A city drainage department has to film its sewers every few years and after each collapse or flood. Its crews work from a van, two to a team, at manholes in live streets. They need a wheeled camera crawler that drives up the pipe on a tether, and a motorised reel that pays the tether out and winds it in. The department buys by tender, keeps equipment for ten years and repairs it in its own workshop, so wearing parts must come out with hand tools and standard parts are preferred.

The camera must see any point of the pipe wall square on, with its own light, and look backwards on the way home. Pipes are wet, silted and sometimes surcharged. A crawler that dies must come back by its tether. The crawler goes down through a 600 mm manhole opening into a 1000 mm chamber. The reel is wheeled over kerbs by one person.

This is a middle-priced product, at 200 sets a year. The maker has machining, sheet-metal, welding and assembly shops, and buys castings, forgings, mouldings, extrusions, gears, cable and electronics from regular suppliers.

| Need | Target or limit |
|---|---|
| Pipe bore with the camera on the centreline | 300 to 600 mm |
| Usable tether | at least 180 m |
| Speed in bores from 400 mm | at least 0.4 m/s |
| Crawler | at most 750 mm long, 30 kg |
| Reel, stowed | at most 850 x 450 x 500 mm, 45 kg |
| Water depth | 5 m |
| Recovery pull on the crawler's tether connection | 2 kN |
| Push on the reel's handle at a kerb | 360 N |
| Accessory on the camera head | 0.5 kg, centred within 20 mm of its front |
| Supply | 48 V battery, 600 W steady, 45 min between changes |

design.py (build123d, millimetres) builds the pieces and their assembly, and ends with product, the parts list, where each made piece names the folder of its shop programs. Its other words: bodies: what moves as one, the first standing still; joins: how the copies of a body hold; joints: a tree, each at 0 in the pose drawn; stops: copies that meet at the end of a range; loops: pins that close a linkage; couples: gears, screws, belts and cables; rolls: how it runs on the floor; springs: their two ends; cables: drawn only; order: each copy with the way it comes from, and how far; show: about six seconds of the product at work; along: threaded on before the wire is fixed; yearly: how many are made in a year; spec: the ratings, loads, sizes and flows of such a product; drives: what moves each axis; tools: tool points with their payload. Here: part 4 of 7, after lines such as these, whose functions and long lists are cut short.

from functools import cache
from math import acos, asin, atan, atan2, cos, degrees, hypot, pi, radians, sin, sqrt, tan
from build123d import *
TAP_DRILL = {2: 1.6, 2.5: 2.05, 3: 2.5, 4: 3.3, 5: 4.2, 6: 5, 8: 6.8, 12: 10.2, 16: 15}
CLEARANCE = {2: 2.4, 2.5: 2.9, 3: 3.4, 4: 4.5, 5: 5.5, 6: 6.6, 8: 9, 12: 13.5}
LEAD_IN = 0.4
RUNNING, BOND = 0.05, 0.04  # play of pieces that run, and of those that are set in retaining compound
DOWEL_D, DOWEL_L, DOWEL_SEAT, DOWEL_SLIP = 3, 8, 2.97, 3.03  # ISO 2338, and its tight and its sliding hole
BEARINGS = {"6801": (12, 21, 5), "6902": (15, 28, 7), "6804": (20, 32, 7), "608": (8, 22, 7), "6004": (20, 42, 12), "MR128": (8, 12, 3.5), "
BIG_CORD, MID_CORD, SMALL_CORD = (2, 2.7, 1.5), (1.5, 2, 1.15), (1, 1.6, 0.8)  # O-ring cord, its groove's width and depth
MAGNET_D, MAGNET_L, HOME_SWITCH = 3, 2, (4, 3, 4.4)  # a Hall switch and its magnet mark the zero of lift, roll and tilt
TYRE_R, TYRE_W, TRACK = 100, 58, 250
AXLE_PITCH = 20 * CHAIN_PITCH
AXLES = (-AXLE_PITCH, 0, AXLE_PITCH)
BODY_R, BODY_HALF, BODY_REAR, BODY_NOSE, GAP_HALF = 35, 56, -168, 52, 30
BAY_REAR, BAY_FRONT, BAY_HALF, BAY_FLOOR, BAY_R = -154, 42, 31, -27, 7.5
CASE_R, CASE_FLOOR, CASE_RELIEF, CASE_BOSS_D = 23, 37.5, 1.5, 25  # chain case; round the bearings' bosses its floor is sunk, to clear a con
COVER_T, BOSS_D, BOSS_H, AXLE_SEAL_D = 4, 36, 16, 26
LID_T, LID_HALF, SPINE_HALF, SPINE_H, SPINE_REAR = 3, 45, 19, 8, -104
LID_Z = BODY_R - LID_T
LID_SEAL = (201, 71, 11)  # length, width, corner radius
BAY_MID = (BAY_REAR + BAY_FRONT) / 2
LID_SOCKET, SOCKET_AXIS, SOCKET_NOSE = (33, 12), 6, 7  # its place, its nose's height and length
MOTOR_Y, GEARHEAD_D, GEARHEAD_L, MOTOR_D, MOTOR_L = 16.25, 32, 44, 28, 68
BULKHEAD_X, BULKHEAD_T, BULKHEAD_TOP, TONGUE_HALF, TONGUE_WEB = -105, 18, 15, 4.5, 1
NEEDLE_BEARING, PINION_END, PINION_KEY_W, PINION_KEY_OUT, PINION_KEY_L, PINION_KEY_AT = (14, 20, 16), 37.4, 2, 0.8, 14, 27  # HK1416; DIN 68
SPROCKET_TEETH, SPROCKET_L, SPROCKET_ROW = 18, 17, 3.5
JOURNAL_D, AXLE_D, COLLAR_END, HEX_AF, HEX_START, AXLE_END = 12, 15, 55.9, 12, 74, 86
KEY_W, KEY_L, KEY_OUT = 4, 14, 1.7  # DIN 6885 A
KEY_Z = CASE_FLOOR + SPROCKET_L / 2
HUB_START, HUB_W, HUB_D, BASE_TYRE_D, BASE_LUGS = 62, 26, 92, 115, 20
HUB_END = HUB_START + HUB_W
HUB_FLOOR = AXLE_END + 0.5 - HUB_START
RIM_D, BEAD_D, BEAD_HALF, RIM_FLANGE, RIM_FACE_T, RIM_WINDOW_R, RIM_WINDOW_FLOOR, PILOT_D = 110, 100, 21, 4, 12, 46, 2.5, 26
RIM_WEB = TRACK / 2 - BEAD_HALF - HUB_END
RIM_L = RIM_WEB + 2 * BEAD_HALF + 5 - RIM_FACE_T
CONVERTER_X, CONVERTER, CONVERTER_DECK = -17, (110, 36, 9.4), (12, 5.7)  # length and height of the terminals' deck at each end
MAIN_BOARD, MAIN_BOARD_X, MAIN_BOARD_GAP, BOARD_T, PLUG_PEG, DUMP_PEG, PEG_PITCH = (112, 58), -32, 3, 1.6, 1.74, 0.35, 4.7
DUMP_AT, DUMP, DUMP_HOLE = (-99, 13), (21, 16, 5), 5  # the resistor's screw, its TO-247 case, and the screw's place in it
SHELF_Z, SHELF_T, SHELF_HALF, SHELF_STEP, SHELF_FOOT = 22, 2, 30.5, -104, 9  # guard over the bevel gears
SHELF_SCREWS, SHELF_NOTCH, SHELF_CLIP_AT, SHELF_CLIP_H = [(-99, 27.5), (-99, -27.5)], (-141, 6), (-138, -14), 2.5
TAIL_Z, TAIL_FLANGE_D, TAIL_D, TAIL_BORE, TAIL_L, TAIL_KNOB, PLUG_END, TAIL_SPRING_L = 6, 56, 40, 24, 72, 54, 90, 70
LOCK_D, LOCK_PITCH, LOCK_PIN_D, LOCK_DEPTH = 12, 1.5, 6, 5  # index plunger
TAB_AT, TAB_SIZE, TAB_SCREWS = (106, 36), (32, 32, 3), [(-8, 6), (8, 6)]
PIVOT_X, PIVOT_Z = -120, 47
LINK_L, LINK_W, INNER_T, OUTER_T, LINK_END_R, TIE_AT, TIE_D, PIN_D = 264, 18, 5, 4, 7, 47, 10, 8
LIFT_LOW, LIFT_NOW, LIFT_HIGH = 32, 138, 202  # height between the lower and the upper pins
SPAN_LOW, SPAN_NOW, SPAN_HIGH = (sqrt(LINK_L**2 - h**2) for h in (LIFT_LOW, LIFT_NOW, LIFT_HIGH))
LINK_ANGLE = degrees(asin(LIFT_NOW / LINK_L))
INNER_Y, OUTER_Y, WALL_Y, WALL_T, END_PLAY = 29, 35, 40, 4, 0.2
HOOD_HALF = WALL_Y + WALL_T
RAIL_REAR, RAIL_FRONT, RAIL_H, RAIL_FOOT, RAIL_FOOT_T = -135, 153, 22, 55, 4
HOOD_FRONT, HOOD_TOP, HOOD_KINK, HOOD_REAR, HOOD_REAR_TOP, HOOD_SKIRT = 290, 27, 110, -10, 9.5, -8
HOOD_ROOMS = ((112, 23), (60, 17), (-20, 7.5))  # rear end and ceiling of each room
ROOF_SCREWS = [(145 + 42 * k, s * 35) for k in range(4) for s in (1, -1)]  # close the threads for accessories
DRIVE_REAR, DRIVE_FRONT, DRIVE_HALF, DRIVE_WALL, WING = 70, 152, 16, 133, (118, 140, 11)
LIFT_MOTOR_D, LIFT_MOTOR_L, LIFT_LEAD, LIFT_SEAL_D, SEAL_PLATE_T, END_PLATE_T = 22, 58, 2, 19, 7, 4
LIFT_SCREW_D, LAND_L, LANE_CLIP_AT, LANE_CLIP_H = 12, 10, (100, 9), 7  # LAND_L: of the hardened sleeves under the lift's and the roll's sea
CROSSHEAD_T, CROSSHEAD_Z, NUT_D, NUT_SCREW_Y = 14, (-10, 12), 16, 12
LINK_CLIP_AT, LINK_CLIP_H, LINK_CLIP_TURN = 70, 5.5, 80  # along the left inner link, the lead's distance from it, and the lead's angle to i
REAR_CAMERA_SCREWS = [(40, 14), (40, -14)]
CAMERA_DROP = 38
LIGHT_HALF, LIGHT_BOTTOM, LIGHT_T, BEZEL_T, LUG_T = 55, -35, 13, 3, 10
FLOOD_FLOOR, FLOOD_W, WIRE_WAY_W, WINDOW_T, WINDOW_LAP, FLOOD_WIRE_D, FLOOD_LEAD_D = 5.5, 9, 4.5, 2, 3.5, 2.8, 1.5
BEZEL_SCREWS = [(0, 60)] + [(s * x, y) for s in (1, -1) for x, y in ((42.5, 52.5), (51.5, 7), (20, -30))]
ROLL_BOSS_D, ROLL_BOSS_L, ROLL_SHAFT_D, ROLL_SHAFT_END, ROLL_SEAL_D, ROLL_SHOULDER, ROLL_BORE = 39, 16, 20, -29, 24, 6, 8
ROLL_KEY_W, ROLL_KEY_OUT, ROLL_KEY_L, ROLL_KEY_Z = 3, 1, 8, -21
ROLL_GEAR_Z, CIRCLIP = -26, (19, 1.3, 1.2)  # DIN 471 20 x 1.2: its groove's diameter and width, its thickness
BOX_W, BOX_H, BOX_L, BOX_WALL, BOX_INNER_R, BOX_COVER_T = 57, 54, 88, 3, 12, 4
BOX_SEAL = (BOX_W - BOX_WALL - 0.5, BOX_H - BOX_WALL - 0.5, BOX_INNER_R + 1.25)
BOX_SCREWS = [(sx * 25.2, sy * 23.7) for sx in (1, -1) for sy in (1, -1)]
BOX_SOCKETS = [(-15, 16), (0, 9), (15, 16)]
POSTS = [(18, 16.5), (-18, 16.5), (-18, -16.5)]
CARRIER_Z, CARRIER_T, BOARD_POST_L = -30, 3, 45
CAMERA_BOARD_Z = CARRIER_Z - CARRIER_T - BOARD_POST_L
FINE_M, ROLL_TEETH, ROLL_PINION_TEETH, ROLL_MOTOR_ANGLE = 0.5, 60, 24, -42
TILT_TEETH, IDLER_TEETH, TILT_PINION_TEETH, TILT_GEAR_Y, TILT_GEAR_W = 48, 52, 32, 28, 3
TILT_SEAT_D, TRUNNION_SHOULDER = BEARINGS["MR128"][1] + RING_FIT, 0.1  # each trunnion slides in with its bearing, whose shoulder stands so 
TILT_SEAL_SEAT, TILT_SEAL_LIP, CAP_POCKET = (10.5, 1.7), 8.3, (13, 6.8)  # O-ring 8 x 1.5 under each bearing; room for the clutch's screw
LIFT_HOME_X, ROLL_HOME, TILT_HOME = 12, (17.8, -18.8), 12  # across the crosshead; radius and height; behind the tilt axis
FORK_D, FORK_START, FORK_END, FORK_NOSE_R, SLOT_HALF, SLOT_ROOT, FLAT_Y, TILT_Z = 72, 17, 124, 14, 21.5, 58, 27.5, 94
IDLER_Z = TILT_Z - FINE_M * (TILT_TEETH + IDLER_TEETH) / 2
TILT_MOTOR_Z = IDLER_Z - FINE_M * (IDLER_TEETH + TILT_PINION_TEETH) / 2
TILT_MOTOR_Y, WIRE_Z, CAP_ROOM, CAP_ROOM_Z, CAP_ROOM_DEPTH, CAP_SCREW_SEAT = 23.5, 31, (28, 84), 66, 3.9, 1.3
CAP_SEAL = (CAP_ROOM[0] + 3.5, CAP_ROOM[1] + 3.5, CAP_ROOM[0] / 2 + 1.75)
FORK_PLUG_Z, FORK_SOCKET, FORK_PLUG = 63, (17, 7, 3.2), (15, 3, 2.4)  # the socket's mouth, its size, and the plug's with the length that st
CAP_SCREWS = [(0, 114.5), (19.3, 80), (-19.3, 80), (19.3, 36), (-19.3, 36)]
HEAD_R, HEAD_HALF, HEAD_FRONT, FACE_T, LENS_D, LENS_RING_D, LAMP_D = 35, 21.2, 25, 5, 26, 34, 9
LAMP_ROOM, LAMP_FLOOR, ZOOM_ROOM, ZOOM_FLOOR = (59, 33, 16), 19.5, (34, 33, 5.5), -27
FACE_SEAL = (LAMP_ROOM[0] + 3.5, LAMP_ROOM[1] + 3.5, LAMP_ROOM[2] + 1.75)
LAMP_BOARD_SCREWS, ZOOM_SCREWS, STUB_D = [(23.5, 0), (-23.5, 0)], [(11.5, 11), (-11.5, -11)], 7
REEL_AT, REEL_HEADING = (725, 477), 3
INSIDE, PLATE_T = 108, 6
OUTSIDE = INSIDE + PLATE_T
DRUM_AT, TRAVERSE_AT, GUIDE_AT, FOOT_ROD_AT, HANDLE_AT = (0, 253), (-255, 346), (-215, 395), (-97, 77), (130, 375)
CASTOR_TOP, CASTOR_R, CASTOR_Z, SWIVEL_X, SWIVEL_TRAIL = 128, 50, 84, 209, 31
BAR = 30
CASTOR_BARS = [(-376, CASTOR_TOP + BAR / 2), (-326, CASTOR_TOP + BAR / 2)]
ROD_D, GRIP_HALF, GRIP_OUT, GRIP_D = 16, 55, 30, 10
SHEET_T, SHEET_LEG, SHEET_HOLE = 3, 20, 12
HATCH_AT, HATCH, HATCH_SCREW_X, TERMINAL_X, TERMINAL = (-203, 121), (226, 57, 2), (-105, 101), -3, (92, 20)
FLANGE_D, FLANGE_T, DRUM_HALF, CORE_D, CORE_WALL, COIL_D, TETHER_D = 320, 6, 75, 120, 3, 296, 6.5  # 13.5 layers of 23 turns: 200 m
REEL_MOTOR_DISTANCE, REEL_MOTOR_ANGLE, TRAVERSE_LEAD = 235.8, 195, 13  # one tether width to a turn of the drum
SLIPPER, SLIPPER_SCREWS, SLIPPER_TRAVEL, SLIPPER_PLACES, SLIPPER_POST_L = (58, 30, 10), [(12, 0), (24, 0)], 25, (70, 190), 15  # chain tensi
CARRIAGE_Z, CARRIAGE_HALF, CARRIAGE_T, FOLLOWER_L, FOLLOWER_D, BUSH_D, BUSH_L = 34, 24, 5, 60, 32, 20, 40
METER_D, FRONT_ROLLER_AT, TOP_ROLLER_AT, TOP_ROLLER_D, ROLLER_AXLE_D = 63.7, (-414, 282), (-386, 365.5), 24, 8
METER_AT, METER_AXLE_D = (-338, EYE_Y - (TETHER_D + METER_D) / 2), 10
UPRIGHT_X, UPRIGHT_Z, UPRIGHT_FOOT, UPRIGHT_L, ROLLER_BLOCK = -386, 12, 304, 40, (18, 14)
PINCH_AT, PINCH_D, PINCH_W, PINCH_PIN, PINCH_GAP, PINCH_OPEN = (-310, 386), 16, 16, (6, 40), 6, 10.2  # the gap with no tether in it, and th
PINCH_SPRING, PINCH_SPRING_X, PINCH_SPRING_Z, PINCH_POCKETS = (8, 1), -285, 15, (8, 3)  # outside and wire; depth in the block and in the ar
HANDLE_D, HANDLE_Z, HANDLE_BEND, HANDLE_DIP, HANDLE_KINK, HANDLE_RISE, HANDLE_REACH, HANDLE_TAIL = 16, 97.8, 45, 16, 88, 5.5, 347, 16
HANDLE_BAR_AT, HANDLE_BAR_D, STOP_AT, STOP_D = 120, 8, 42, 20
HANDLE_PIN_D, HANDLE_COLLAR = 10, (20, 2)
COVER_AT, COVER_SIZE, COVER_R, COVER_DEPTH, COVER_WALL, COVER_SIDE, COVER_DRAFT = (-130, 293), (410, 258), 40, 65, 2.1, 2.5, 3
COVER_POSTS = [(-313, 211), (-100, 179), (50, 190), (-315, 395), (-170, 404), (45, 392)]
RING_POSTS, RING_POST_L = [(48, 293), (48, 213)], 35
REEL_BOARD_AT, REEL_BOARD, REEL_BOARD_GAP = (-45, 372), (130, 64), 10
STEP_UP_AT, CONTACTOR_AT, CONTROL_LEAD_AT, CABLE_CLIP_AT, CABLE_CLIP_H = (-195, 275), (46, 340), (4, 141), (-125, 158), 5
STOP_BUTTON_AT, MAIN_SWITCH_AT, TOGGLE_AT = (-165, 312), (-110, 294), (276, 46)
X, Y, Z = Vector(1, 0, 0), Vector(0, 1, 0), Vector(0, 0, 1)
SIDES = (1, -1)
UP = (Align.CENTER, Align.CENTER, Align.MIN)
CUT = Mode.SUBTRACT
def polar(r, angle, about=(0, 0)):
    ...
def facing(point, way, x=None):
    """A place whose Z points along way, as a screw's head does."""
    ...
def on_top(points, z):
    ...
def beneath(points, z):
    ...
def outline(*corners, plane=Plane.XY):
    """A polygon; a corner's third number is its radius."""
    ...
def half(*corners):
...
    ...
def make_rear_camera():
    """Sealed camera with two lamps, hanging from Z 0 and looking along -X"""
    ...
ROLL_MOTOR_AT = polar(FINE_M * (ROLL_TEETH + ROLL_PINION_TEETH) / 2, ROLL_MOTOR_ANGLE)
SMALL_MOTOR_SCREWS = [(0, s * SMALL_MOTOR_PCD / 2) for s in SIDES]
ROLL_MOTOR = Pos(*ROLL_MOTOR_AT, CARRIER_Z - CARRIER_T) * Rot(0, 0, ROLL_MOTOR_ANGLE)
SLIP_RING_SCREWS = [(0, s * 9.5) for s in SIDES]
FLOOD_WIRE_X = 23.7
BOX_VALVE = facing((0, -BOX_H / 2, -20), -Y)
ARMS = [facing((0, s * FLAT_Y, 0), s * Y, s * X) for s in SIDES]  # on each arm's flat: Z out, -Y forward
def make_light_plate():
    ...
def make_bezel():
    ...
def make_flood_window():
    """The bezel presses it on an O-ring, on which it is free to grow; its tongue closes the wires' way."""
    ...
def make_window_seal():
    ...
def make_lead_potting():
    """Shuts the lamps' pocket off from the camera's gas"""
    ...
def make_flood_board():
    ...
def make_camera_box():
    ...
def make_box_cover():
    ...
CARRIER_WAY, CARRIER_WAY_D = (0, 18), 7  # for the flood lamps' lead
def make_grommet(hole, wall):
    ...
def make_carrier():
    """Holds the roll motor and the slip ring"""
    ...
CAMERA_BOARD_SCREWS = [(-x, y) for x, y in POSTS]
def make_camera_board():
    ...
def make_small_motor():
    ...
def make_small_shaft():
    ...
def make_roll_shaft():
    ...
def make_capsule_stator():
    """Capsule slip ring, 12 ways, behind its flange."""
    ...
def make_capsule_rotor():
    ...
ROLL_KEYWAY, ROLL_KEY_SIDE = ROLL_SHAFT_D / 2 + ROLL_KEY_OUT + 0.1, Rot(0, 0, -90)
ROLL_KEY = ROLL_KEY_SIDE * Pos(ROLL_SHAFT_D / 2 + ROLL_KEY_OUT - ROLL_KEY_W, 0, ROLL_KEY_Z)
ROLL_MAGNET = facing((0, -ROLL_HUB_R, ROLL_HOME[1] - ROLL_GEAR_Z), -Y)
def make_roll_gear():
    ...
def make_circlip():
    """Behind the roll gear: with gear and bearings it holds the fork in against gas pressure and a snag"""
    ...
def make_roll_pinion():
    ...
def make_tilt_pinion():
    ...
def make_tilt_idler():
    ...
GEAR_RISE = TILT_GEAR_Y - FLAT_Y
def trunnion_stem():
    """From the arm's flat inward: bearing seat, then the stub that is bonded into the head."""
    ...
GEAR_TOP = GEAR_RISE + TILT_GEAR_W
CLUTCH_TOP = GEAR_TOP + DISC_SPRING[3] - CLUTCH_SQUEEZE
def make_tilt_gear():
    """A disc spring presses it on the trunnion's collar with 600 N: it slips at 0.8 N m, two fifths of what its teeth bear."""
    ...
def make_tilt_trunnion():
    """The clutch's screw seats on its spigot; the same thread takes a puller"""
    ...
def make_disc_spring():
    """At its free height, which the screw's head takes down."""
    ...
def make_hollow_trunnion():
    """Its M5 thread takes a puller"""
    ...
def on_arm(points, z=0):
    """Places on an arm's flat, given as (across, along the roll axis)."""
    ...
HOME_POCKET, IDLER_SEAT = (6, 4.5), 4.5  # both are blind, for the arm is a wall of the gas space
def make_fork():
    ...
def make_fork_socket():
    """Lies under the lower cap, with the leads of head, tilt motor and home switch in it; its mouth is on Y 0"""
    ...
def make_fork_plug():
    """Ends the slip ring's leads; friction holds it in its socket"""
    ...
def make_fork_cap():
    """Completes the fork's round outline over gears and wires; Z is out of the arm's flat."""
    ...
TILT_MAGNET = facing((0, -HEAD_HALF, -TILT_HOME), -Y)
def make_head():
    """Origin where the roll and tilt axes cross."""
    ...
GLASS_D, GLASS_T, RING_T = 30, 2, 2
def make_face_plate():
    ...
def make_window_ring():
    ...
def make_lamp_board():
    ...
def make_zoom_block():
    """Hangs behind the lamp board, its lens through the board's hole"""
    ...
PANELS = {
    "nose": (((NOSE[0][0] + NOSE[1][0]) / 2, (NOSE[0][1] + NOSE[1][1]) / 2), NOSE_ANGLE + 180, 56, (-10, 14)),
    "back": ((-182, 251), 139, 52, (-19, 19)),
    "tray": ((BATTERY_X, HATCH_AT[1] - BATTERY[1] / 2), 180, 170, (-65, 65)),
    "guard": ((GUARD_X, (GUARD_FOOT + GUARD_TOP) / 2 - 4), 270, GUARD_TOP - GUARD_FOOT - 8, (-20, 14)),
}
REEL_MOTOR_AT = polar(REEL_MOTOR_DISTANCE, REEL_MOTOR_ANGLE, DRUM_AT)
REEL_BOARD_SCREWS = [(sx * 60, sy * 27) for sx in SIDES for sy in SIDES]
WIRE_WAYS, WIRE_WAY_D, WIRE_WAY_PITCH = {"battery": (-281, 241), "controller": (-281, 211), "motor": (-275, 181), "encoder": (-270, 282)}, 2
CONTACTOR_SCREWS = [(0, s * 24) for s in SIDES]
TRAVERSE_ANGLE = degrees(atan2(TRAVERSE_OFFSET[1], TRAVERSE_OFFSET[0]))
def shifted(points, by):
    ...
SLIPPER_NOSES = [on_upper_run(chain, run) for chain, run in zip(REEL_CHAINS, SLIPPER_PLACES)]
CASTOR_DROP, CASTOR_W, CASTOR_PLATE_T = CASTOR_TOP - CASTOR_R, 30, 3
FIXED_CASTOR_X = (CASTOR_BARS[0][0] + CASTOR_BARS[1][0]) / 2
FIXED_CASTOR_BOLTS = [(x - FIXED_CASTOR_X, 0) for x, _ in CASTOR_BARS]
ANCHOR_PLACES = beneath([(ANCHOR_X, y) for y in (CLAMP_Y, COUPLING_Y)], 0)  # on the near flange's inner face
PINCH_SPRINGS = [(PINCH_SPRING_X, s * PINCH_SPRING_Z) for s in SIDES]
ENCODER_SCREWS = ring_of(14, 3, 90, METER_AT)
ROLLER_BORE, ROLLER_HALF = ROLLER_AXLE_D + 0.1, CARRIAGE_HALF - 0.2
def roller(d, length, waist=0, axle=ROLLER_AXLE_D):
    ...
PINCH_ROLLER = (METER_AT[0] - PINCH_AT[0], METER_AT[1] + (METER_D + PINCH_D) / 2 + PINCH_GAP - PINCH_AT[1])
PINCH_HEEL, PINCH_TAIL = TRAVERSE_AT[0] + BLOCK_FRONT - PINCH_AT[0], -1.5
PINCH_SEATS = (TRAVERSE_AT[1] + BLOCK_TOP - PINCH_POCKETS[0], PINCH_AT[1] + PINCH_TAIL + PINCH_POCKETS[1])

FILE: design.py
def make_pinch_arm():
    """Two springs under its tail press its roller on the tether with 30 N; it gives 5 mm to grit or a sleeve, and its heel stops it on the block"""
    nose, slot = PINCH_ROLLER[0] - 6.5, PINCH_W + 0.4
    with BuildPart() as arm:
        extrude(outline((nose, -11, 6), (-6, -11, 5.5), (3, -21, 3), (PINCH_HEEL, -21, 1), (PINCH_HEEL, PINCH_TAIL, 5.5), (32, PINCH_TAIL, 1), (32, 7.5, 2), (-5, 7.5, 20), (nose, 2, 6)), ROLLER_HALF, both=True)
        extrude(outline((-50, -slot / 2), (19, -slot / 2, 5.5), (19, slot / 2, 5.5), (-50, slot / 2), plane=Plane.XZ), 30, both=True, mode=CUT)
        cut(bored(ROLLER_BORE, 2 * ROLLER_HALF), [Pos(0, 0, ROLLER_HALF)])
        cut(bored(PINCH_PIN[0] - 0.03, 2 * ROLLER_HALF), on_top([PINCH_ROLLER], ROLLER_HALF))
        cut(bored(PINCH_SPRING[0] + 0.5, PINCH_POCKETS[1]), [facing((x - PINCH_AT[0], PINCH_TAIL, z), -Y) for x, z in PINCH_SPRINGS])
    return arm.part


@cache
def make_pinch_spring():
    """A coil, drawn as the tube it fills"""
    outside, wire = PINCH_SPRING
    return make_ring(outside - 2 * wire, outside, PINCH_SEATS[1] - PINCH_SEATS[0])


@cache
def make_upright_roller():
    return roller(16, UPRIGHT_L - 0.3)


@cache
def make_shoulder_screw():
    """ISO 7379 8 x 40, M6; the origin is its shoulder."""
    with BuildPart() as screw:
        revolve(half(*shank(6, 11), (3, 0), (4, 0), (4, UPRIGHT_L), (6.5, UPRIGHT_L), (6.5, UPRIGHT_L + 5.5), (0, UPRIGHT_L + 5.5)), Axis.Z)
        extrude(socket(4, UPRIGHT_L + 5.5, 3.3), 5, mode=CUT)
    return screw.part


METER_FLANGE = (18, 1.1)  # of bearing F688
METER_SHOULDER, ENCODER_H = CARRIAGE_HALF - METER_FLANGE[1], 10


@cache
def make_flanged_ring():
    with BuildPart() as ring:
        add(make_outer_ring("F688"))
        add(make_ring(BEARINGS["F688"][1] - 1, *METER_FLANGE))
    return ring.part


def make_meter_axle():
    """Runs in a bearing in each carriage plate, so that the encoder carries none of the tether's load"""
    bore, _, width = BEARINGS["F688"]
    r, journal, shoulder, end = METER_AXLE_D / 2, bore / 2, METER_SHOULDER - 0.1, METER_SHOULDER + width
    side = [(r, shoulder - 0.2), (r - 0.2, shoulder), (journal, shoulder), (journal, end - LEAD_IN), (journal - LEAD_IN, end), (0, end)]
    with BuildPart() as axle:
        revolve(half(*[(x, -z) for x, z in reversed(side)], *side), Axis.Z)
    return axle.part


def make_encoder():
    """Potted, with no bearing; it stands on the far carriage plate, round the axle"""
    with BuildPart() as encoder:
        revolve(half((9.5, 0), (17, 0), (17, ENCODER_H), (5.5, ENCODER_H), (5.5, ENCODER_H - 1.5), (9.5, ENCODER_H - 1.5)), Axis.Z)
        cut(bored(3, 7), beneath(shifted(ENCODER_SCREWS, (-METER_AT[0], -METER_AT[1])), 0))
    return encoder.part


def make_encoder_ring():
    return make_ring(METER_AXLE_D + 0.04, 18, 5)


METER_HUB_R, METER_SET_Z = 9, -7.7


def make_meter_wheel():
    """200 mm round, with a urethane face and a set screw in its hub."""
    r, hub, bore = METER_D / 2, METER_HUB_R, METER_AXLE_D / 2 + 0.02
    with BuildPart() as wheel:
        revolve(half((bore, -10.5), (hub, -10.5), (hub, -2), (r - 5, -2), (r - 5, -6), (r, -6, 1), (r, 6, 1), (r - 5, 6), (r - 5, 2), (hub, 2), (hub, 6), (bore, 6)), Axis.Z)
        cut(bored(3, hub), [facing((0, -hub, METER_SET_Z), -Y)])
    return wheel.part


# ---------------------------------------------------------------- handle: origin on its pivot
KINK = polar(HANDLE_KINK, -HANDLE_DIP)
HANDLE_HALF_PATH = [(*p, HANDLE_Z) for p in (polar(-HANDLE_TAIL, -HANDLE_DIP), KINK, polar(HANDLE_REACH, HANDLE_RISE, KINK))]
HANDLE_PATH = HANDLE_HALF_PATH + [(x, y, -z) for x, y, z in reversed(HANDLE_HALF_PATH)]
HANDLE_BAR = polar(HANDLE_BAR_AT, HANDLE_RISE, KINK)
HANDLE_HOLES = [((0, 0), HANDLE_PIN_D), (HANDLE_BAR, HANDLE_BAR_D + 0.1)]


def make_handle():
    """Solid bar: it bears the 360 N that lever the front castors over a kerb."""
    with BuildPart() as handle:
        add(bent_rod(HANDLE_PATH, HANDLE_D, HANDLE_BEND))
        for centre, d in HANDLE_HOLES:
            with Locations(centre):
                Cylinder(d / 2, 2 * INSIDE, mode=CUT)
    return handle.part


HANDLE_SLEEVE_L = INSIDE - HANDLE_Z + HANDLE_D / 2


@cache
def make_handle_sleeve():
    """The handle's pivot: a screw in its thread draws its collar against the side plate, on Z 0, and the two collars keep the handle between them"""
    r, (collar, t) = (HANDLE_PIN_D - RUNNING) / 2, HANDLE_COLLAR
    with BuildPart() as pivot:
        revolve(half((0, 0), (collar / 2, 0), (collar / 2, t), (r, t), (r, HANDLE_SLEEVE_L - LEAD_IN), (r - LEAD_IN, HANDLE_SLEEVE_L), (0, HANDLE_SLEEVE_L)), Axis.Z)
        cut(bored(6, HANDLE_SLEEVE_L), [Pos(0, 0, HANDLE_SLEEVE_L)])
    return pivot.part


HANDLE_BAR_HALF = HANDLE_Z + 6


def make_handle_bar():
    return make_disc(HANDLE_BAR_D, 2 * HANDLE_BAR_HALF)


STOP_L = 14


@cache
def make_handle_stop():
    return make_ring(CLEARANCE[8], STOP_D, STOP_L)


# ---------------------------------------------------------------- drive cover and electrics
COVER_GAP, COVER_STRIP = 2, (6, 3)  # the posts let the rim squeeze a sponge strip by a third


def cover_form(wall, below=0):
    """The cover's outside, or with wall 0 its tool; Z runs from the plate outward."""
    lean, top = tan(radians(COVER_DRAFT)), COVER_DEPTH + wall
    with BuildPart() as form:
        for z in (-below, top):
            inset = COVER_SIDE * (not wall) + z * lean
            with BuildSketch(Plane.XY.offset(z)):
                RectangleRounded(COVER_SIZE[0] - 2 * inset, COVER_SIZE[1] - 2 * inset, COVER_R - inset)
        loft(ruled=True)
        fillet(form.edges().group_by(Axis.Z)[-1], 4 + wall)
    return form.part


def on_cover(points, z):
    """The cover is seen from the far side, so its X runs the other way."""
    return [Pos(COVER_AT[0] - x, y - COVER_AT[1], z) for x, y in points]


TOGGLE = facing((COVER_SIZE[0] / 2 - TOGGLE_AT[1] * tan(radians(COVER_DRAFT)), TOGGLE_AT[0] - COVER_AT[1], TOGGLE_AT[1]), (1, 0, tan(radians(COVER_DRAFT))))


def make_drive_cover():
    with BuildPart() as cover:
        add(cover_form(COVER_WALL, -COVER_GAP))
        add(cover_form(0, 1), mode=CUT)
        cut(bored(CLEARANCE[4], 4), on_cover(COVER_POSTS, COVER_DEPTH + 3))
        cut(bored(22.5, 4), on_cover([STOP_BUTTON_AT, MAIN_SWITCH_AT], COVER_DEPTH + 3))
        cut(bored(12.2, 5), [TOGGLE * Pos(0, 0, 1)])
    return cover.part


def make_cover_strip():
    """Stuck on the far plate under the cover's rim, as it is before the cover goes on"""
    width, t = COVER_STRIP
    with BuildPart() as strip:
        for inset, mode in (((COVER_SIDE - width) / 2, Mode.ADD), ((COVER_SIDE + width) / 2, CUT)):
            extrude(rounded(COVER_SIZE[0] - 2 * inset, COVER_SIZE[1] - 2 * inset, COVER_R - inset), t, mode=mode)
    return strip.part


@cache
def make_split_gland(lead):
    """M20: a lead goes through with its plug on, and the split insert closes round it"""
    r = WIRE_WAY_D / 2
    with BuildPart() as gland:
        extrude(socket(24, 0, 0), 5)
        revolve(half((0, -PLATE_T), (r, -PLATE_T), (r, 5), (11.5, 5), (11.5, 18, 4), (0, 18)), Axis.Z)
        Cylinder(lead / 2 + 0.1, 50, mode=CUT)
    return gland.part


CONTACTOR_H, CONTACTOR_FOOT = 42, 3


def make_contactor():
    """Sealed, with its two main studs on top; it stands outside both chains' loops"""
    with BuildPart() as contactor:
        extrude(Rot(0, 0, 90) * hull(18, 6, CONTACTOR_SCREWS[0][1]), CONTACTOR_FOOT, dir=Z)
        mirror(about=Plane.XZ)
        Cylinder(18, CONTACTOR_H - 6, align=UP)
        with Locations((0, 9), (0, -9)):
            Cylinder(4, CONTACTOR_H, align=UP)
        cut(bored(CLEARANCE[4], CONTACTOR_FOOT), on_top(CONTACTOR_SCREWS, CONTACTOR_FOOT))
    return contactor.part


def make_stop_button():
    with BuildPart() as button:
        revolve(half((0, -32), (10.5, -32), (10.5, -12), (11, -12), (11, 0), (15, 0), (15, 6), (9, 8), (9, 16), (20, 16), (20, 24, 5), (0, 28)), Axis.Z)
    return button.part


def make_main_switch():
    with BuildPart() as switch:
        revolve(half((0, -32), (10.5, -32), (10.5, -12), (11, -12), (11, 0), (15, 0), (15, 6), (11, 8), (0, 8)), Axis.Z)
        extrude(Pos(0, 0, 8) * rounded(22, 7, 3), 12)
    return switch.part


def make_toggle_gasket():
    """As it is sold, 1.5 thick; the switch's nut squeezes it."""
    return make_ring(12, 18, 1.5)


def make_toggle():
    with BuildPart() as switch:
        revolve(half((0, -18), (5.5, -18), (5.5, -9), (6, -9), (6, 0), (9, 0), (9, 3), (6, 4), (6, 10), (2, 12), (3, 24, 2), (0, 25)), Axis.Z)
    return switch.part


def make_reel_board():
    return bare_board(rounded(*REEL_BOARD, 3), REEL_BOARD_SCREWS, 3.2)


def make_control_plug():
    """Ends the lead of the hand controller, which is a unit of its own and is left out; it lies along Z."""
    with BuildPart() as plug:
        revolve(half((0, 0), (4, 0), (7, 18), (8, 18), (8, 46), (6, 46), (6, 54), (0, 54)), Axis.Z)
    return plug.part


# ---------------------------------------------------------------- where everything stands
CHASSIS = Rot(0, 0, -90) * Pos(0, 0, TYRE_R)
HOOD = CHASSIS * Pos(PIVOT_X, 0, PIVOT_Z + LIFT_NOW)
DRIVE = HOOD * facing((0, 0, 0), X, Y)
CAMERA = HOOD * facing((HOOD_FRONT, 0, -CAMERA_DROP), X, Y)
HEAD = CAMERA * Pos(0, 0, TILT_Z)
REEL = Pos(*REEL_AT, 0) * Rot(0, 0, REEL_HEADING) * facing((0, 0, 0), -Y, X)
DRUM = REEL * Pos(*DRUM_AT)
CARRIAGE = REEL * Pos(0, 0, CARRIAGE_Z)


def within(frame, places):
    return [frame * place for place in places]


def each(frames, places):
    return [frame * place for frame in frames for place in places]


def raised(places, z):
    return [place * Pos(0, 0, z) for place in places]


def both_faces(frame, points, z):
    """On the near side, then on the far side; Z points away from the middle."""
    return within(frame, on_top(points, z) + beneath(points, -z))


def lift_pins(x, z, y):
    return [CHASSIS * facing((x, s * y, z), s * Y) for s in SIDES]


def links(y, z, angle):
    return [CHASSIS * facing((PIVOT_X, s * y, z), s * Y, (cos(radians(angle)), 0, sin(radians(angle)))) for s in SIDES]


SIDE = within(CHASSIS, FLANKS)
AXLE = each(SIDE, [Pos(x, 0) for x in AXLES])  # left rear, middle, front, then the right side
REAR, MIDDLE, FRONT = AXLE[0::3], AXLE[1::3], AXLE[2::3]
BIG = [AXLE[k] for k in (0, 2, 3, 5)]
MOTORS = [CHASSIS * facing((BULKHEAD_X + BULKHEAD_T, s * MOTOR_Y, 0), -X, Y) for s in SIDES]
PINIONS = [CHASSIS * facing((-AXLE_PITCH, s * MOTOR_Y, 0), X, s * Y) for s in SIDES]
CROSS_PIN = Rot(90, 0, 0)
KEY = Pos(JOURNAL_D / 2 + KEY_OUT - KEY_W, 0)
MAIN_POSTS = within(CHASSIS, beneath(shifted(MAIN_BOARD_SCREWS, (MAIN_BOARD_X, 0)), LID_Z))
MAIN_BOARD_PLACE = CHASSIS * facing((MAIN_BOARD_X, 0, LID_Z - MAIN_BOARD_GAP), -Z, X)  # parts downward: with the lid turned over, the latches lie open
CONVERTER_PLACE = CHASSIS * Pos(CONVERTER_X, 0, BAY_FLOOR)
DUMP_PLACE = CHASSIS * facing((*DUMP_AT, LID_Z), -Z, X)
LID_SOCKET_PLACE = CHASSIS * Pos(*LID_SOCKET, BODY_R + SPINE_H)
TOP_Z, SLIDER_X = PIVOT_Z + LIFT_NOW, PIVOT_X + SPAN_NOW
CROSSING = (PIVOT_X + SPAN_NOW / 2, PIVOT_Z + LIFT_NOW / 2)
TIE = polar(TIE_AT, -LINK_ANGLE, (PIVOT_X, TOP_Z))
PIN_END = HOOD_HALF + END_PLAY
PIN_HEADS = lift_pins(PIVOT_X, PIVOT_Z, PIN_END) + lift_pins(SLIDER_X, TOP_Z, PIN_END) + lift_pins(PIVOT_X, TOP_Z, PIN_END) + lift_pins(SLIDER_X, PIVOT_Z, PIN_END) + lift_pins(*CROSSING, OUTER_Y + OUTER_T + END_PLAY)
LINK_CLIP = links(INNER_Y, TOP_Z, -LINK_ANGLE)[0] * facing((LINK_CLIP_AT, 0, 0), -Z, X) * Rot(0, 0, LINK_CLIP_TURN)
CROSSHEAD = DRIVE * Pos(0, 0, SPAN_NOW)
LIFT_SEAL = DRIVE * facing((0, 0, DRIVE_FRONT + SEAL_PLATE_T), -Z, X)  # the motor's can holds no gas, so the seal's open side faces the water
END_PLATE = DRIVE * facing((0, 0, DRIVE_REAR), -Z, X)
BOX_COVER = CAMERA * facing((0, 0, -BOX_L), -Z, -X)
LEAD_PLUGS = [LID_SOCKET_PLACE * facing((-8, 0, SOCKET_AXIS), -X)] + within(BOX_COVER, on_top(BOX_SOCKETS, BOX_COVER_T + 4))
ROLL_GEAR = CAMERA * Pos(0, 0, ROLL_GEAR_Z) * ROLL_KEY_SIDE
CARRIER = CAMERA * Pos(0, 0, CARRIER_Z - CARRIER_T)
CAMERA_BOARD = CAMERA * facing((0, 0, CAMERA_BOARD_Z), -Z, -X)
ROLL_BEARINGS = within(CAMERA, [Pos(0, 0, ROLL_SHOULDER - BEARINGS["6804"][2]), Pos(0, 0, -ROLL_BOSS_L)])
ARM = within(CAMERA, ARMS)
TRUNNIONS = each(ARM, on_arm([(0, TILT_Z)]))
IDLER, TILT_PINION_AT = within(ARM[0], on_arm([(0, IDLER_Z), (0, TILT_MOTOR_Z)]))
FORK_PLUG_PLACE = ARM[1] * on_arm([(0, FORK_PLUG_Z)])[0]
TILT_MOTOR = CAMERA * facing((0, TILT_MOTOR_Y, TILT_MOTOR_Z), Y, Z)
FACE = HEAD * Pos(0, 0, HEAD_FRONT)
MAGNETS = raised([CROSSHEAD * LIFT_MAGNET, ROLL_GEAR * ROLL_MAGNET, HEAD * TILT_MAGNET], -MAGNET_L)
HOME_SWITCHES = [CAMERA * Pos(LIFT_HOME_X, 21.5, CARRIER_Z), CAMERA * facing((-ROLL_HOME[0], 0, -ROLL_BOSS_L), -Z, Y), ARM[1] * on_arm([(0, TILT_Z - TILT_HOME)], -HOME_POCKET[1])[0]]
PANEL = {name: REEL * Pos(*at) * Rot(0, 0, angle) for name, (at, angle, _, _) in PANELS.items()}
BRACKETS = [REEL * facing((SWIVEL_X, CASTOR_TOP, z), way * Z, way * X) for z, way in ((OUTSIDE, 1), (INSIDE, -1), (-INSIDE, 1), (-OUTSIDE, -1))]
FIXED_CASTORS = [REEL * facing((FIXED_CASTOR_X, CASTOR_TOP, s * CASTOR_Z), Y, X) for s in SIDES]
SWIVELS = [REEL * facing((SWIVEL_X, CASTOR_TOP, s * (INSIDE + PLATE_T / 2)), Y, X) for s in SIDES]
CASTOR_WHEELS = each(FIXED_CASTORS, [facing((0, 0, -CASTOR_DROP), Y)]) + each(SWIVELS, [facing((SWIVEL_TRAIL, 0, -CASTOR_DROP), Y)])
CASTOR_BOLTS = each(FIXED_CASTORS, on_top(FIXED_CASTOR_BOLTS, BAR))
GRIP_BOLTS = [REEL * facing((CASTOR_BARS[0][0] + BAR / 2, CASTOR_BARS[0][1], s * GRIP_HALF), X) for s in SIDES]
DRUM_ENDS = both_faces(DRUM, [(0, 0)], 0)
TRAVERSE_ENDS = both_faces(REEL, [TRAVERSE_AT], 0)
TRAVERSE = REEL * Pos(*TRAVERSE_AT) * Rot(0, 0, TRAVERSE_ANGLE)
REEL_MOTOR = REEL * facing((*REEL_MOTOR_AT, -INSIDE), -Z, X)
REEL_SHAFT = REEL_MOTOR * Rot(0, 0, -REEL_MOTOR_ANGLE)
RING = DRUM * Pos(0, 0, -OUTSIDE - RING_POST_L - SHEET_T)
HATCH_PLACE = REEL * Pos(*HATCH_AT, OUTSIDE)
COVER = REEL * facing((*COVER_AT, -OUTSIDE), -Z, -X)
SWITCHES = within(COVER, on_cover([STOP_BUTTON_AT, MAIN_SWITCH_AT], COVER_DEPTH + COVER_WALL))
REEL_BOARD_POSTS = within(REEL, beneath(shifted(REEL_BOARD_SCREWS, REEL_BOARD_AT), -OUTSIDE))
UPRIGHTS = [CARRIAGE * facing((UPRIGHT_X, UPRIGHT_FOOT, s * UPRIGHT_Z), Y) for s in SIDES]
ENCODER = CARRIAGE * Pos(*METER_AT, -CARRIAGE_HALF)
METER_BEARINGS = both_faces(CARRIAGE, [METER_AT], METER_SHOULDER)
PINCH = CARRIAGE * Pos(*PINCH_AT)
ANCHORS = within(DRUM * Pos(0, 0, DRUM_HALF), ANCHOR_PLACES)
SLIPPERS = [REEL * Pos(*nose) * Rot(0, 0, out) * facing((0, 0, -OUTSIDE - rise), -Z, X) for (nose, out), rise in zip(SLIPPER_NOSES, (0, SLIPPER_POST_L))]
SLIPPER_HEADS = each(SLIPPERS, on_top(SLIPPER_SCREWS, SLIPPER[2]))
CARRIAGE_FACE = CARRIAGE_HALF + CARRIAGE_T
HANDLE = REEL * Pos(*HANDLE_AT)
HANDLE_PINS = both_faces(REEL, [HANDLE_AT], 0)
STEP_UP = REEL * facing((*STEP_UP_AT, -OUTSIDE), -Z, X)
CONTACTOR = REEL * facing((*CONTACTOR_AT, -OUTSIDE), -Z, X)
LEAD_PLUG = REEL * facing((-254, 114, OUTSIDE + 22), (15, 64, -4))
CONTROL_PLUG = REEL * facing((174, 8, 432), (4, 0, -3))

if __name__ == "__main__":
    assembly = Compound(children=[
        CHASSIS * make_body(),  # Body-1
        *[p * make_inner_ring("6801") for p in raised(AXLE, AXLE_START) + raised(REAR, DRIVE_AXLE_START)],  # Inner bearing race
        *[p * make_outer_ring("6801") for p in raised(AXLE, AXLE_START) + raised(REAR, DRIVE_AXLE_START)],  # Inner bearing
        *[p * make_drive_axle() for p in REAR],  # Drive axle
        *[p * make_axle() for p in MIDDLE + FRONT],  # Axle
        *[p * KEY * make_key(KEY_W, KEY_L) for p in raised(AXLE, KEY_Z)],  # Axle key
        *[p * make_end_sprocket() for p in raised(REAR, CASE_FLOOR) + each(raised(FRONT, CASE_FLOOR + SPROCKET_L), [Rot(180, 0, 0)])],  # End sprocket
        *[p * make_double_sprocket() for p in raised(MIDDLE, CASE_FLOOR)],  # Double sprocket
        *[p * make_chain(SPROCKET_TEETH, SPROCKET_TEETH, AXLE_PITCH) for p in raised(REAR, CASE_FLOOR + DOUBLE_ROWS[0]) + raised(MIDDLE, CASE_FLOOR + DOUBLE_ROWS[1])],  # Wheel chain
        *[p * make_bevel_gear() for p in raised(REAR, MOTOR_Y)],  # Bevel gear

        *[p * CROSS_PIN * Pos(0, 0, -10) * make_pin(4, 20) for p in raised(REAR, MOTOR_Y)],  # Gear pin
        CHASSIS * facing((BULKHEAD_X, 0, 0), X, Y) * make_bulkhead(),  # Bulkhead-1
        *[p * make_cap_screw(3, 8) for p in each(SIDE, on_top(BULKHEAD_SCREWS, CASE_FLOOR - CASE_RELIEF))],  # Bulkhead screw
        CHASSIS * make_gear_guard(),  # Gear guard-1
        *[CHASSIS * p * make_button_screw(3, 6) for p in on_top(SHELF_SCREWS, BULKHEAD_TOP + SHELF_T)],  # Gear guard screw
        *[p * make_drive_motor() for p in MOTORS],  # Drive motor
        *[p * facing((0, 0, MOTOR_REACH), -Z, X) * make_drive_shaft() for p in PINIONS],  # Drive motor shaft
        *[p * make_button_screw(3, 25) for p in each(MOTORS, on_top(MOTOR_SCREWS, BULKHEAD_T))],  # Drive motor screw
        *[p * make_bevel_pinion() for p in PINIONS],  # Bevel pinion
        *[p * pinion_key_place(PINION_KEY_AT) * make_key(PINION_KEY_W, PINION_KEY_L) for p in PINIONS],  # Pinion key
        *[p * make_needle_bearing() for p in raised(PINIONS, NEEDLE_AT)],  # Pinion bearing
        CONVERTER_PLACE * make_converter(),  # Converter-1
        *[CONVERTER_PLACE * p * make_sunk_screw(3, 10) for p in on_top(CONVERTER_SCREWS, CONVERTER_DECK[1])],  # Converter screw
        *[p * make_pin(DOWEL_D, DOWEL_L) for p in each(SIDE, on_top(COVER_DOWELS, BODY_HALF + DOWEL_OUT - DOWEL_L))],  # Cover dowel
        *[p * make_cord(CASE_SEAL, BIG_CORD) for p in raised(SIDE, BODY_HALF)],  # Cover seal
        *[p * make_side_cover() for p in raised(SIDE, BODY_HALF)],  # Side cover
        *[p * make_inner_ring("6902") for p in raised(AXLE, COLLAR_END)],  # Outer bearing race
        *[p * make_outer_ring("6902") for p in raised(AXLE, COLLAR_END)],  # Outer bearing
        *[p * make_lip_seal(AXLE_D, AXLE_SEAL_D, 7) for p in raised(AXLE, BODY_HALF + BOSS_H - 7)],  # Axle seal
        *[p * make_sunk_screw(3, 10) for p in each(SIDE, on_top(COVER_SCREWS, BODY_HALF + COVER_T))],  # Cover screw
        *[CHASSIS * p * make_sunk_screw(5, 10) for p in GREASE_PLUGS],  # Grease plug
        *[p * make_fill_valve() for p in within(CHASSIS, VALVES) + [CAMERA * BOX_VALVE]],  # Fill valve
        CHASSIS * Pos(BAY_MID, 0, LID_Z) * make_cord(LID_SEAL, BIG_CORD),  # Lid seal-1
        CHASSIS * Pos(0, 0, LID_Z) * make_lid(),  # Lid-1
        *[CHASSIS * p * make_sunk_screw(3, 8) for p in LID_SCREWS],  # Lid screw
        *[p * make_ring(3.2, 6, MAIN_BOARD_GAP) for p in MAIN_POSTS],  # Main board post
        MAIN_BOARD_PLACE * make_main_board(),  # Main board-1
        *[p * make_button_screw(3, 10) for p in raised(MAIN_POSTS, MAIN_BOARD_GAP + BOARD_T)],  # Main board screw
        DUMP_PLACE * make_dump_resistor(),  # Dump resistor-1
        DUMP_PLACE * Pos(0, 0, DUMP[2]) * make_button_screw(3, 10),  # Dump resistor screw-1
        LID_SOCKET_PLACE * make_lid_socket(),  # Lid socket-1
        CHASSIS * TAIL * make_tether_socket(),  # Tether socket-1
        CHASSIS * TAIL * make_tail_tube(),  # Tail tube-1
        *[CHASSIS * TAIL * p * make_cap_screw(4, 10) for p in on_top(TAIL_SCREWS, TAIL_FLANGE_T)],  # Tail screw
        CHASSIS * TAIL * make_tether_plug(),  # Tether plug-1
        CHASSIS * TAIL * facing((TAIL_BORE / 2 - LOCK_DEPTH, 0, TAIL_KNOB), X) * make_locking_plunger(),  # Locking plunger-1
        CHASSIS * TAIL * Pos(0, 0, PLUG_END) * make_tail_spring(),  # Tail spring-1
        CHASSIS * make_bumper(),  # Bumper-1
        *[CHASSIS * p * make_bumper_tab() for p in TABS],  # Bumper tab
        *[CHASSIS * p * make_button_screw(4, 10) for p in each(TABS, beneath(TAB_SCREWS, 0))],  # Bumper screw
        *[p * make_hub() for p in raised(AXLE, HUB_START)],  # Hub
        *[p * make_base_tyre() for p in raised(AXLE, HUB_START)],  # Base tyre
        *[p * make_ring(6.4, 18, 1.6) for p in raised(AXLE, HUB_START + HUB_FLOOR)],  # Hub washer
        *[p * make_cap_screw(6, 12) for p in raised(AXLE, HUB_START + HUB_FLOOR + 1.6)],  # Hub screw
        *[p * make_rim() for p in raised(BIG, HUB_END)],  # Rim
        *[p * make_tyre() for p in raised(BIG, TRACK / 2)],  # Tyre
        *[p * make_rim_face() for p in raised(BIG, HUB_END + RIM_L)],  # Rim face
        *[p * make_cap_screw(4, 35) for p in each(BIG, beneath(RIM_SCREWS, HUB_END + RIM_WEB - RIM_FLANGE + RIM_SCREW_SEAT))],  # Rim screw
        *[p * make_cap_screw(5, 25) for p in each(BIG, on_top(WHEEL_SCREWS, HUB_END + RIM_WEB))],  # Wheel screw
        CHASSIS * Pos(0, 0, BODY_R) * make_left_rail(),  # Left rail-1
        CHASSIS * Pos(0, 0, BODY_R) * make_right_rail(),  # Right rail-1
        *[CHASSIS * p * make_button_screw(4, 10) for p in on_top(RAIL_SCREWS, BODY_R + RAIL_FOOT_T)],  # Rail screw
        *[CHASSIS * p * make_pin(DOWEL_D, DOWEL_L) for p in on_top(RAIL_DOWELS, BODY_R + DOWEL_OUT - DOWEL_L)],  # Rail dowel
        *[p * make_outer_link() for p in links(OUTER_Y, PIVOT_Z, LINK_ANGLE)],  # Outer link
        *[p * make_inner_link() for p in links(INNER_Y, TOP_Z, -LINK_ANGLE)],  # Inner link
        LINK_CLIP * make_link_clip(),  # Link clip-1
        lift_pins(PIVOT_X, PIVOT_Z, 0)[0] * make_pivot_bar(),  # Pivot bar-1
        lift_pins(*TIE, 0)[0] * make_link_tie(),  # Link tie-1
        *[p * make_sunk_screw(4, 12) for p in lift_pins(*TIE, INNER_Y + INNER_T)],  # Tie screw
        *[p * make_short_sleeve() for p in lift_pins(PIVOT_X, PIVOT_Z, COLLAR_Y) + lift_pins(*CROSSING, OUTER_Y - END_PLAY)],  # Short sleeve
        *[p * make_long_sleeve() for p in lift_pins(PIVOT_X, TOP_Z, COLLAR_Y) + lift_pins(SLIDER_X, PIVOT_Z, COLLAR_Y)],  # Long sleeve
        *[p * make_slider_sleeve() for p in lift_pins(SLIDER_X, TOP_Z, CROSSHEAD_HALF)],  # Slider sleeve
        *[p * make_ring(5.3, 10, 1) for p in PIN_HEADS],  # Pin washer
        *[p * make_button_screw(5, 20) for p in raised(PIN_HEADS[:4], 1)],  # Bar pin screw
        *[p * make_button_screw(5, 16) for p in raised(PIN_HEADS[4:8], 1)],  # End pin screw
        *[p * make_button_screw(5, 12) for p in raised(PIN_HEADS[8:], 1)],  # Centre pin screw
        HOOD * make_upper_housing(),  # Upper housing-1
        *[HOOD * p * make_sunk_screw(2.5, 6) for p in on_top(ROOF_SCREWS, HOOD_TOP)],  # Roof screw
        *[HOOD * facing((x, s * HOOD_HALF, z), s * Y) * make_button_screw(4, 10) for s in SIDES for x, z in WING_SCREWS + [LUG_SCREW]],  # Housing screw
        HOOD * Pos(0, 0, HOOD_ROOMS[2][1]) * make_rear_camera(),  # Rear camera-1
        *[HOOD * p * make_button_screw(3, 8) for p in beneath(REAR_CAMERA_SCREWS, HOOD_ROOMS[2][1] - 3)],  # Rear camera screw
        DRIVE * make_lift_housing(),  # Lift housing-1
        DRIVE * Pos(0, 0, DRIVE_WALL) * make_lift_motor(),  # Lift motor-1
        DRIVE * Pos(0, 0, DRIVE_WALL) * make_lift_shaft(),  # Lift motor shaft-1
        *[DRIVE * p * make_cap_screw(2, 6) for p in on_top(LIFT_MOTOR_SCREWS, DRIVE_WALL + 3)],  # Lift motor screw
        DRIVE * make_lift_screw(),  # Lift screw-1
        DRIVE * Pos(0, 0, DRIVE_FRONT) * make_wear_sleeve(8, LIFT_SCREW_D),  # Lift wear sleeve-1
        DRIVE * Pos(0, 0, LIFT_BEARING_X) * make_inner_ring("608"),  # Lift bearing race-1
        DRIVE * Pos(0, 0, LIFT_BEARING_X) * make_outer_ring("608"),  # Lift bearing-1
        DRIVE * Pos(0, 0, LIFT_BEARING_X - 4) * make_nut(8, 13, 4),  # Lift lock nut-1
        DRIVE * Pos(0, 0, DRIVE_FRONT) * make_seal_plate(),  # Seal plate-1
        LIFT_SEAL * make_lip_seal(LIFT_SCREW_D, LIFT_SEAL_D, 5),  # Lift seal-1
        END_PLATE * make_end_plate(),  # End plate-1
        END_PLATE * Pos(0, 0, END_PLATE_T) * make_elbow_gland(),  # Lift gland-1
        *[DRIVE * p * make_lane_clip() for p in LANE_CLIPS],  # Lift lead clip
        *[p * Rot(180, 0, 0) * make_cord(DRIVE_SEAL, SMALL_CORD) for p in (DRIVE * Pos(0, 0, DRIVE_FRONT), END_PLATE)],  # Lift housing seal
        *[DRIVE * p * make_sunk_screw(3, 12) for p in on_top(DRIVE_SCREWS, DRIVE_FRONT + SEAL_PLATE_T)],  # Seal plate screw
        *[END_PLATE * p * make_sunk_screw(3, 10) for p in on_top(DRIVE_SCREWS, END_PLATE_T)],  # End plate screw
        CROSSHEAD * make_crosshead(),  # Crosshead-1
        CROSSHEAD * make_lift_nut(),  # Lift nut-1
        *[CROSSHEAD * Pos(s * NUT_SCREW_Y, 0, CROSSHEAD_T / 2 + 3) * make_cap_screw(3, 10) for s in SIDES],  # Lift nut screw
        CAMERA * make_light_plate(),  # Light plate-1
        CAMERA * Pos(0, 0, FLOOD_FLOOR) * make_flood_board(),  # Flood board-1
        CAMERA * Pos(FLOOD_WIRE_X, 0) * make_lead_potting(),  # Lead potting-1
        CAMERA * Pos(0, 0, LIGHT_T - WINDOW_T) * make_window_seal(),  # Window seal-1
        CAMERA * Pos(0, 0, LIGHT_T - WINDOW_T) * make_flood_window(),  # Flood window-1
        CAMERA * Pos(0, 0, LIGHT_T) * make_bezel(),  # Bezel-1
        *[CAMERA * p * make_sunk_screw(2.5, 8) for p in on_top(BEZEL_SCREWS, LIGHT_T + BEZEL_T - 0.1)],  # Bezel screw
        *[p * make_inner_ring("6804") for p in ROLL_BEARINGS],  # Roll bearing race
        *[p * make_outer_ring("6804") for p in ROLL_BEARINGS],  # Roll bearing
        CAMERA * Pos(0, 0, LIGHT_T - 5) * make_lip_seal(ROLL_SEAL_D, 32, 5),  # Roll seal-1
        CAMERA * make_camera_box(),  # Camera box-1
        *[CAMERA * p * make_cap_screw(2.5, 16) for p in on_top(BOX_SCREWS, LIGHT_T - 3)],  # Box screw
        BOX_COVER * make_box_cover(),  # Box cover-1
        *[p * Rot(180, 0, 0) * make_cord(BOX_SEAL, SMALL_CORD) for p in (CAMERA, BOX_COVER)],  # Box seal
        *[BOX_COVER * p * make_cap_screw(2.5, 10) for p in on_top(BOX_SCREWS, BOX_COVER_T)],  # Box cover screw
        *[BOX_COVER * p * make_box_socket() for p in on_top(BOX_SOCKETS, BOX_COVER_T)],  # Box socket
        *[p * make_moulded_plug() for p in LEAD_PLUGS],  # Lead plug
        *[CAMERA * p * make_standoff(3, -CARRIER_Z) for p in beneath(POSTS, 0)],  # Carrier post
        CARRIER * make_carrier(),  # Carrier-1
        CARRIER * Pos(*CARRIER_WAY) * make_grommet(CARRIER_WAY_D, CARRIER_T),  # Carrier grommet-1
        *[CARRIER * p * make_standoff(3, BOARD_POST_L) for p in beneath(POSTS, 0)],  # Camera board post
        CAMERA_BOARD * make_camera_board(),  # Camera board-1
        *[CAMERA_BOARD * p * make_button_screw(3, 6) for p in on_top(CAMERA_BOARD_SCREWS, BOARD_T)],  # Camera board screw
        CAMERA * ROLL_MOTOR * make_small_motor(),  # Roll motor-1
        CAMERA * ROLL_MOTOR * Rot(0, 0, 180 / ROLL_PINION_TEETH) * make_roll_shaft(),  # Roll motor shaft-1
        *[CAMERA * ROLL_MOTOR * p * make_cap_screw(2, 6) for p in on_top(SMALL_MOTOR_SCREWS, CARRIER_T)],  # Roll motor screw
        CAMERA * Pos(*ROLL_MOTOR_AT, ROLL_GEAR_Z) * Rot(0, 0, ROLL_MOTOR_ANGLE + 180 / ROLL_PINION_TEETH) * make_roll_pinion(),  # Roll pinion-1
        ROLL_GEAR * make_roll_gear(),  # Roll gear-1
        CAMERA * ROLL_KEY * make_key(ROLL_KEY_W, ROLL_KEY_L),  # Roll key-1
        CAMERA * Pos(0, 0, ROLL_GEAR_Z - CIRCLIP[2]) * Rot(0, 0, 90) * make_circlip(),  # Roll circlip-1
        CARRIER * make_capsule_stator(),  # Camera slip ring-1
        CARRIER * make_capsule_rotor(),  # Camera slip ring rotor-1
        *[CARRIER * p * make_cap_screw(2, 5) for p in beneath(SLIP_RING_SCREWS, -2)],  # Camera slip ring screw
        CAMERA * make_fork(),  # Fork-1
        CAMERA * Pos(0, 0, ROLL_SHOULDER) * make_wear_sleeve(ROLL_SHAFT_D, ROLL_SEAL_D),  # Roll wear sleeve-1
        FORK_PLUG_PLACE * make_fork_socket(),  # Fork socket-1
        FORK_PLUG_PLACE * make_fork_plug(),  # Fork plug-1
        *[p * make_fork_cap() for p in ARM],  # Fork cap
        *[p * make_cord(CAP_SEAL, SMALL_CORD) for p in each(ARM, on_arm([(0, CAP_ROOM_Z)]))],  # Cap seal
        *[p * make_cap_screw(2, 6) for p in each(ARM, on_arm(CAP_SCREWS, CAP_SCREW_SEAT))],  # Fork cap screw
        TILT_MOTOR * make_small_motor(),  # Tilt motor-1
        TILT_PINION_AT * Pos(0, 0, TILT_MOTOR_Y - FLAT_Y) * make_small_shaft(),  # Tilt motor shaft-1
        *[TILT_MOTOR * p * make_cap_screw(2, 6) for p in on_top(SMALL_MOTOR_SCREWS, 2)],  # Tilt motor screw
        TILT_PINION_AT * Pos(0, 0, GEAR_RISE) * make_tilt_pinion(),  # Tilt pinion-1
        IDLER * Pos(0, 0, GEAR_RISE + TILT_GEAR_W - DOWEL_L) * make_pin(DOWEL_D, DOWEL_L),  # Idler pin-1
        IDLER * Pos(0, 0, GEAR_RISE) * Rot(0, 0, 180 / IDLER_TEETH) * make_tilt_idler(),  # Tilt idler-1
        TRUNNIONS[0] * make_tilt_gear(),  # Tilt gear-1
        TRUNNIONS[0] * make_tilt_trunnion(),  # Tilt trunnion-1
        TRUNNIONS[0] * Pos(0, 0, GEAR_TOP) * make_disc_spring(),  # Clutch spring-1
        TRUNNIONS[0] * Pos(0, 0, CLUTCH_TOP) * make_button_screw(4, 6),  # Clutch screw-1
        TRUNNIONS[1] * make_hollow_trunnion(),  # Hollow trunnion-1
        TRUNNIONS[1] * Pos(0, 0, trunnion_stem()[1]) * make_wire_bush(TAP_DRILL[5]),  # Trunnion bush-1
        *[p * make_inner_ring("MR128") for p in raised(TRUNNIONS, TRUNNION_SHOULDER - BEARINGS["MR128"][2])],  # Tilt bearing race
        *[p * make_outer_ring("MR128") for p in raised(TRUNNIONS, TRUNNION_SHOULDER - BEARINGS["MR128"][2])],  # Tilt bearing
        *[p * make_o_ring(7.75, 1.5) for p in raised(TRUNNIONS, -BEARINGS["MR128"][2] - TILT_SEAL_SEAT[1] / 2)],  # Tilt seal
        HEAD * make_head(),  # Head-1
        HEAD * Pos(0, 0, LAMP_FLOOR) * make_zoom_block(),  # Zoom block-1
        HEAD * Pos(0, 0, LAMP_FLOOR) * make_lamp_board(),  # Lamp board-1
        *[HEAD * p * make_cap_screw(2, 6) for p in on_top(ZOOM_SCREWS + LAMP_BOARD_SCREWS, LAMP_FLOOR + BOARD_T)],  # Lamp board screw
        FACE * make_cord(FACE_SEAL, SMALL_CORD),  # Face seal-1
        FACE * make_face_plate(),  # Face plate-1
        FACE * Pos(0, 0, FACE_T - RING_T - GLASS_T) * make_disc(GLASS_D, GLASS_T),  # Window-1
        FACE * Pos(0, 0, FACE_T - RING_T) * make_window_ring(),  # Window ring-1
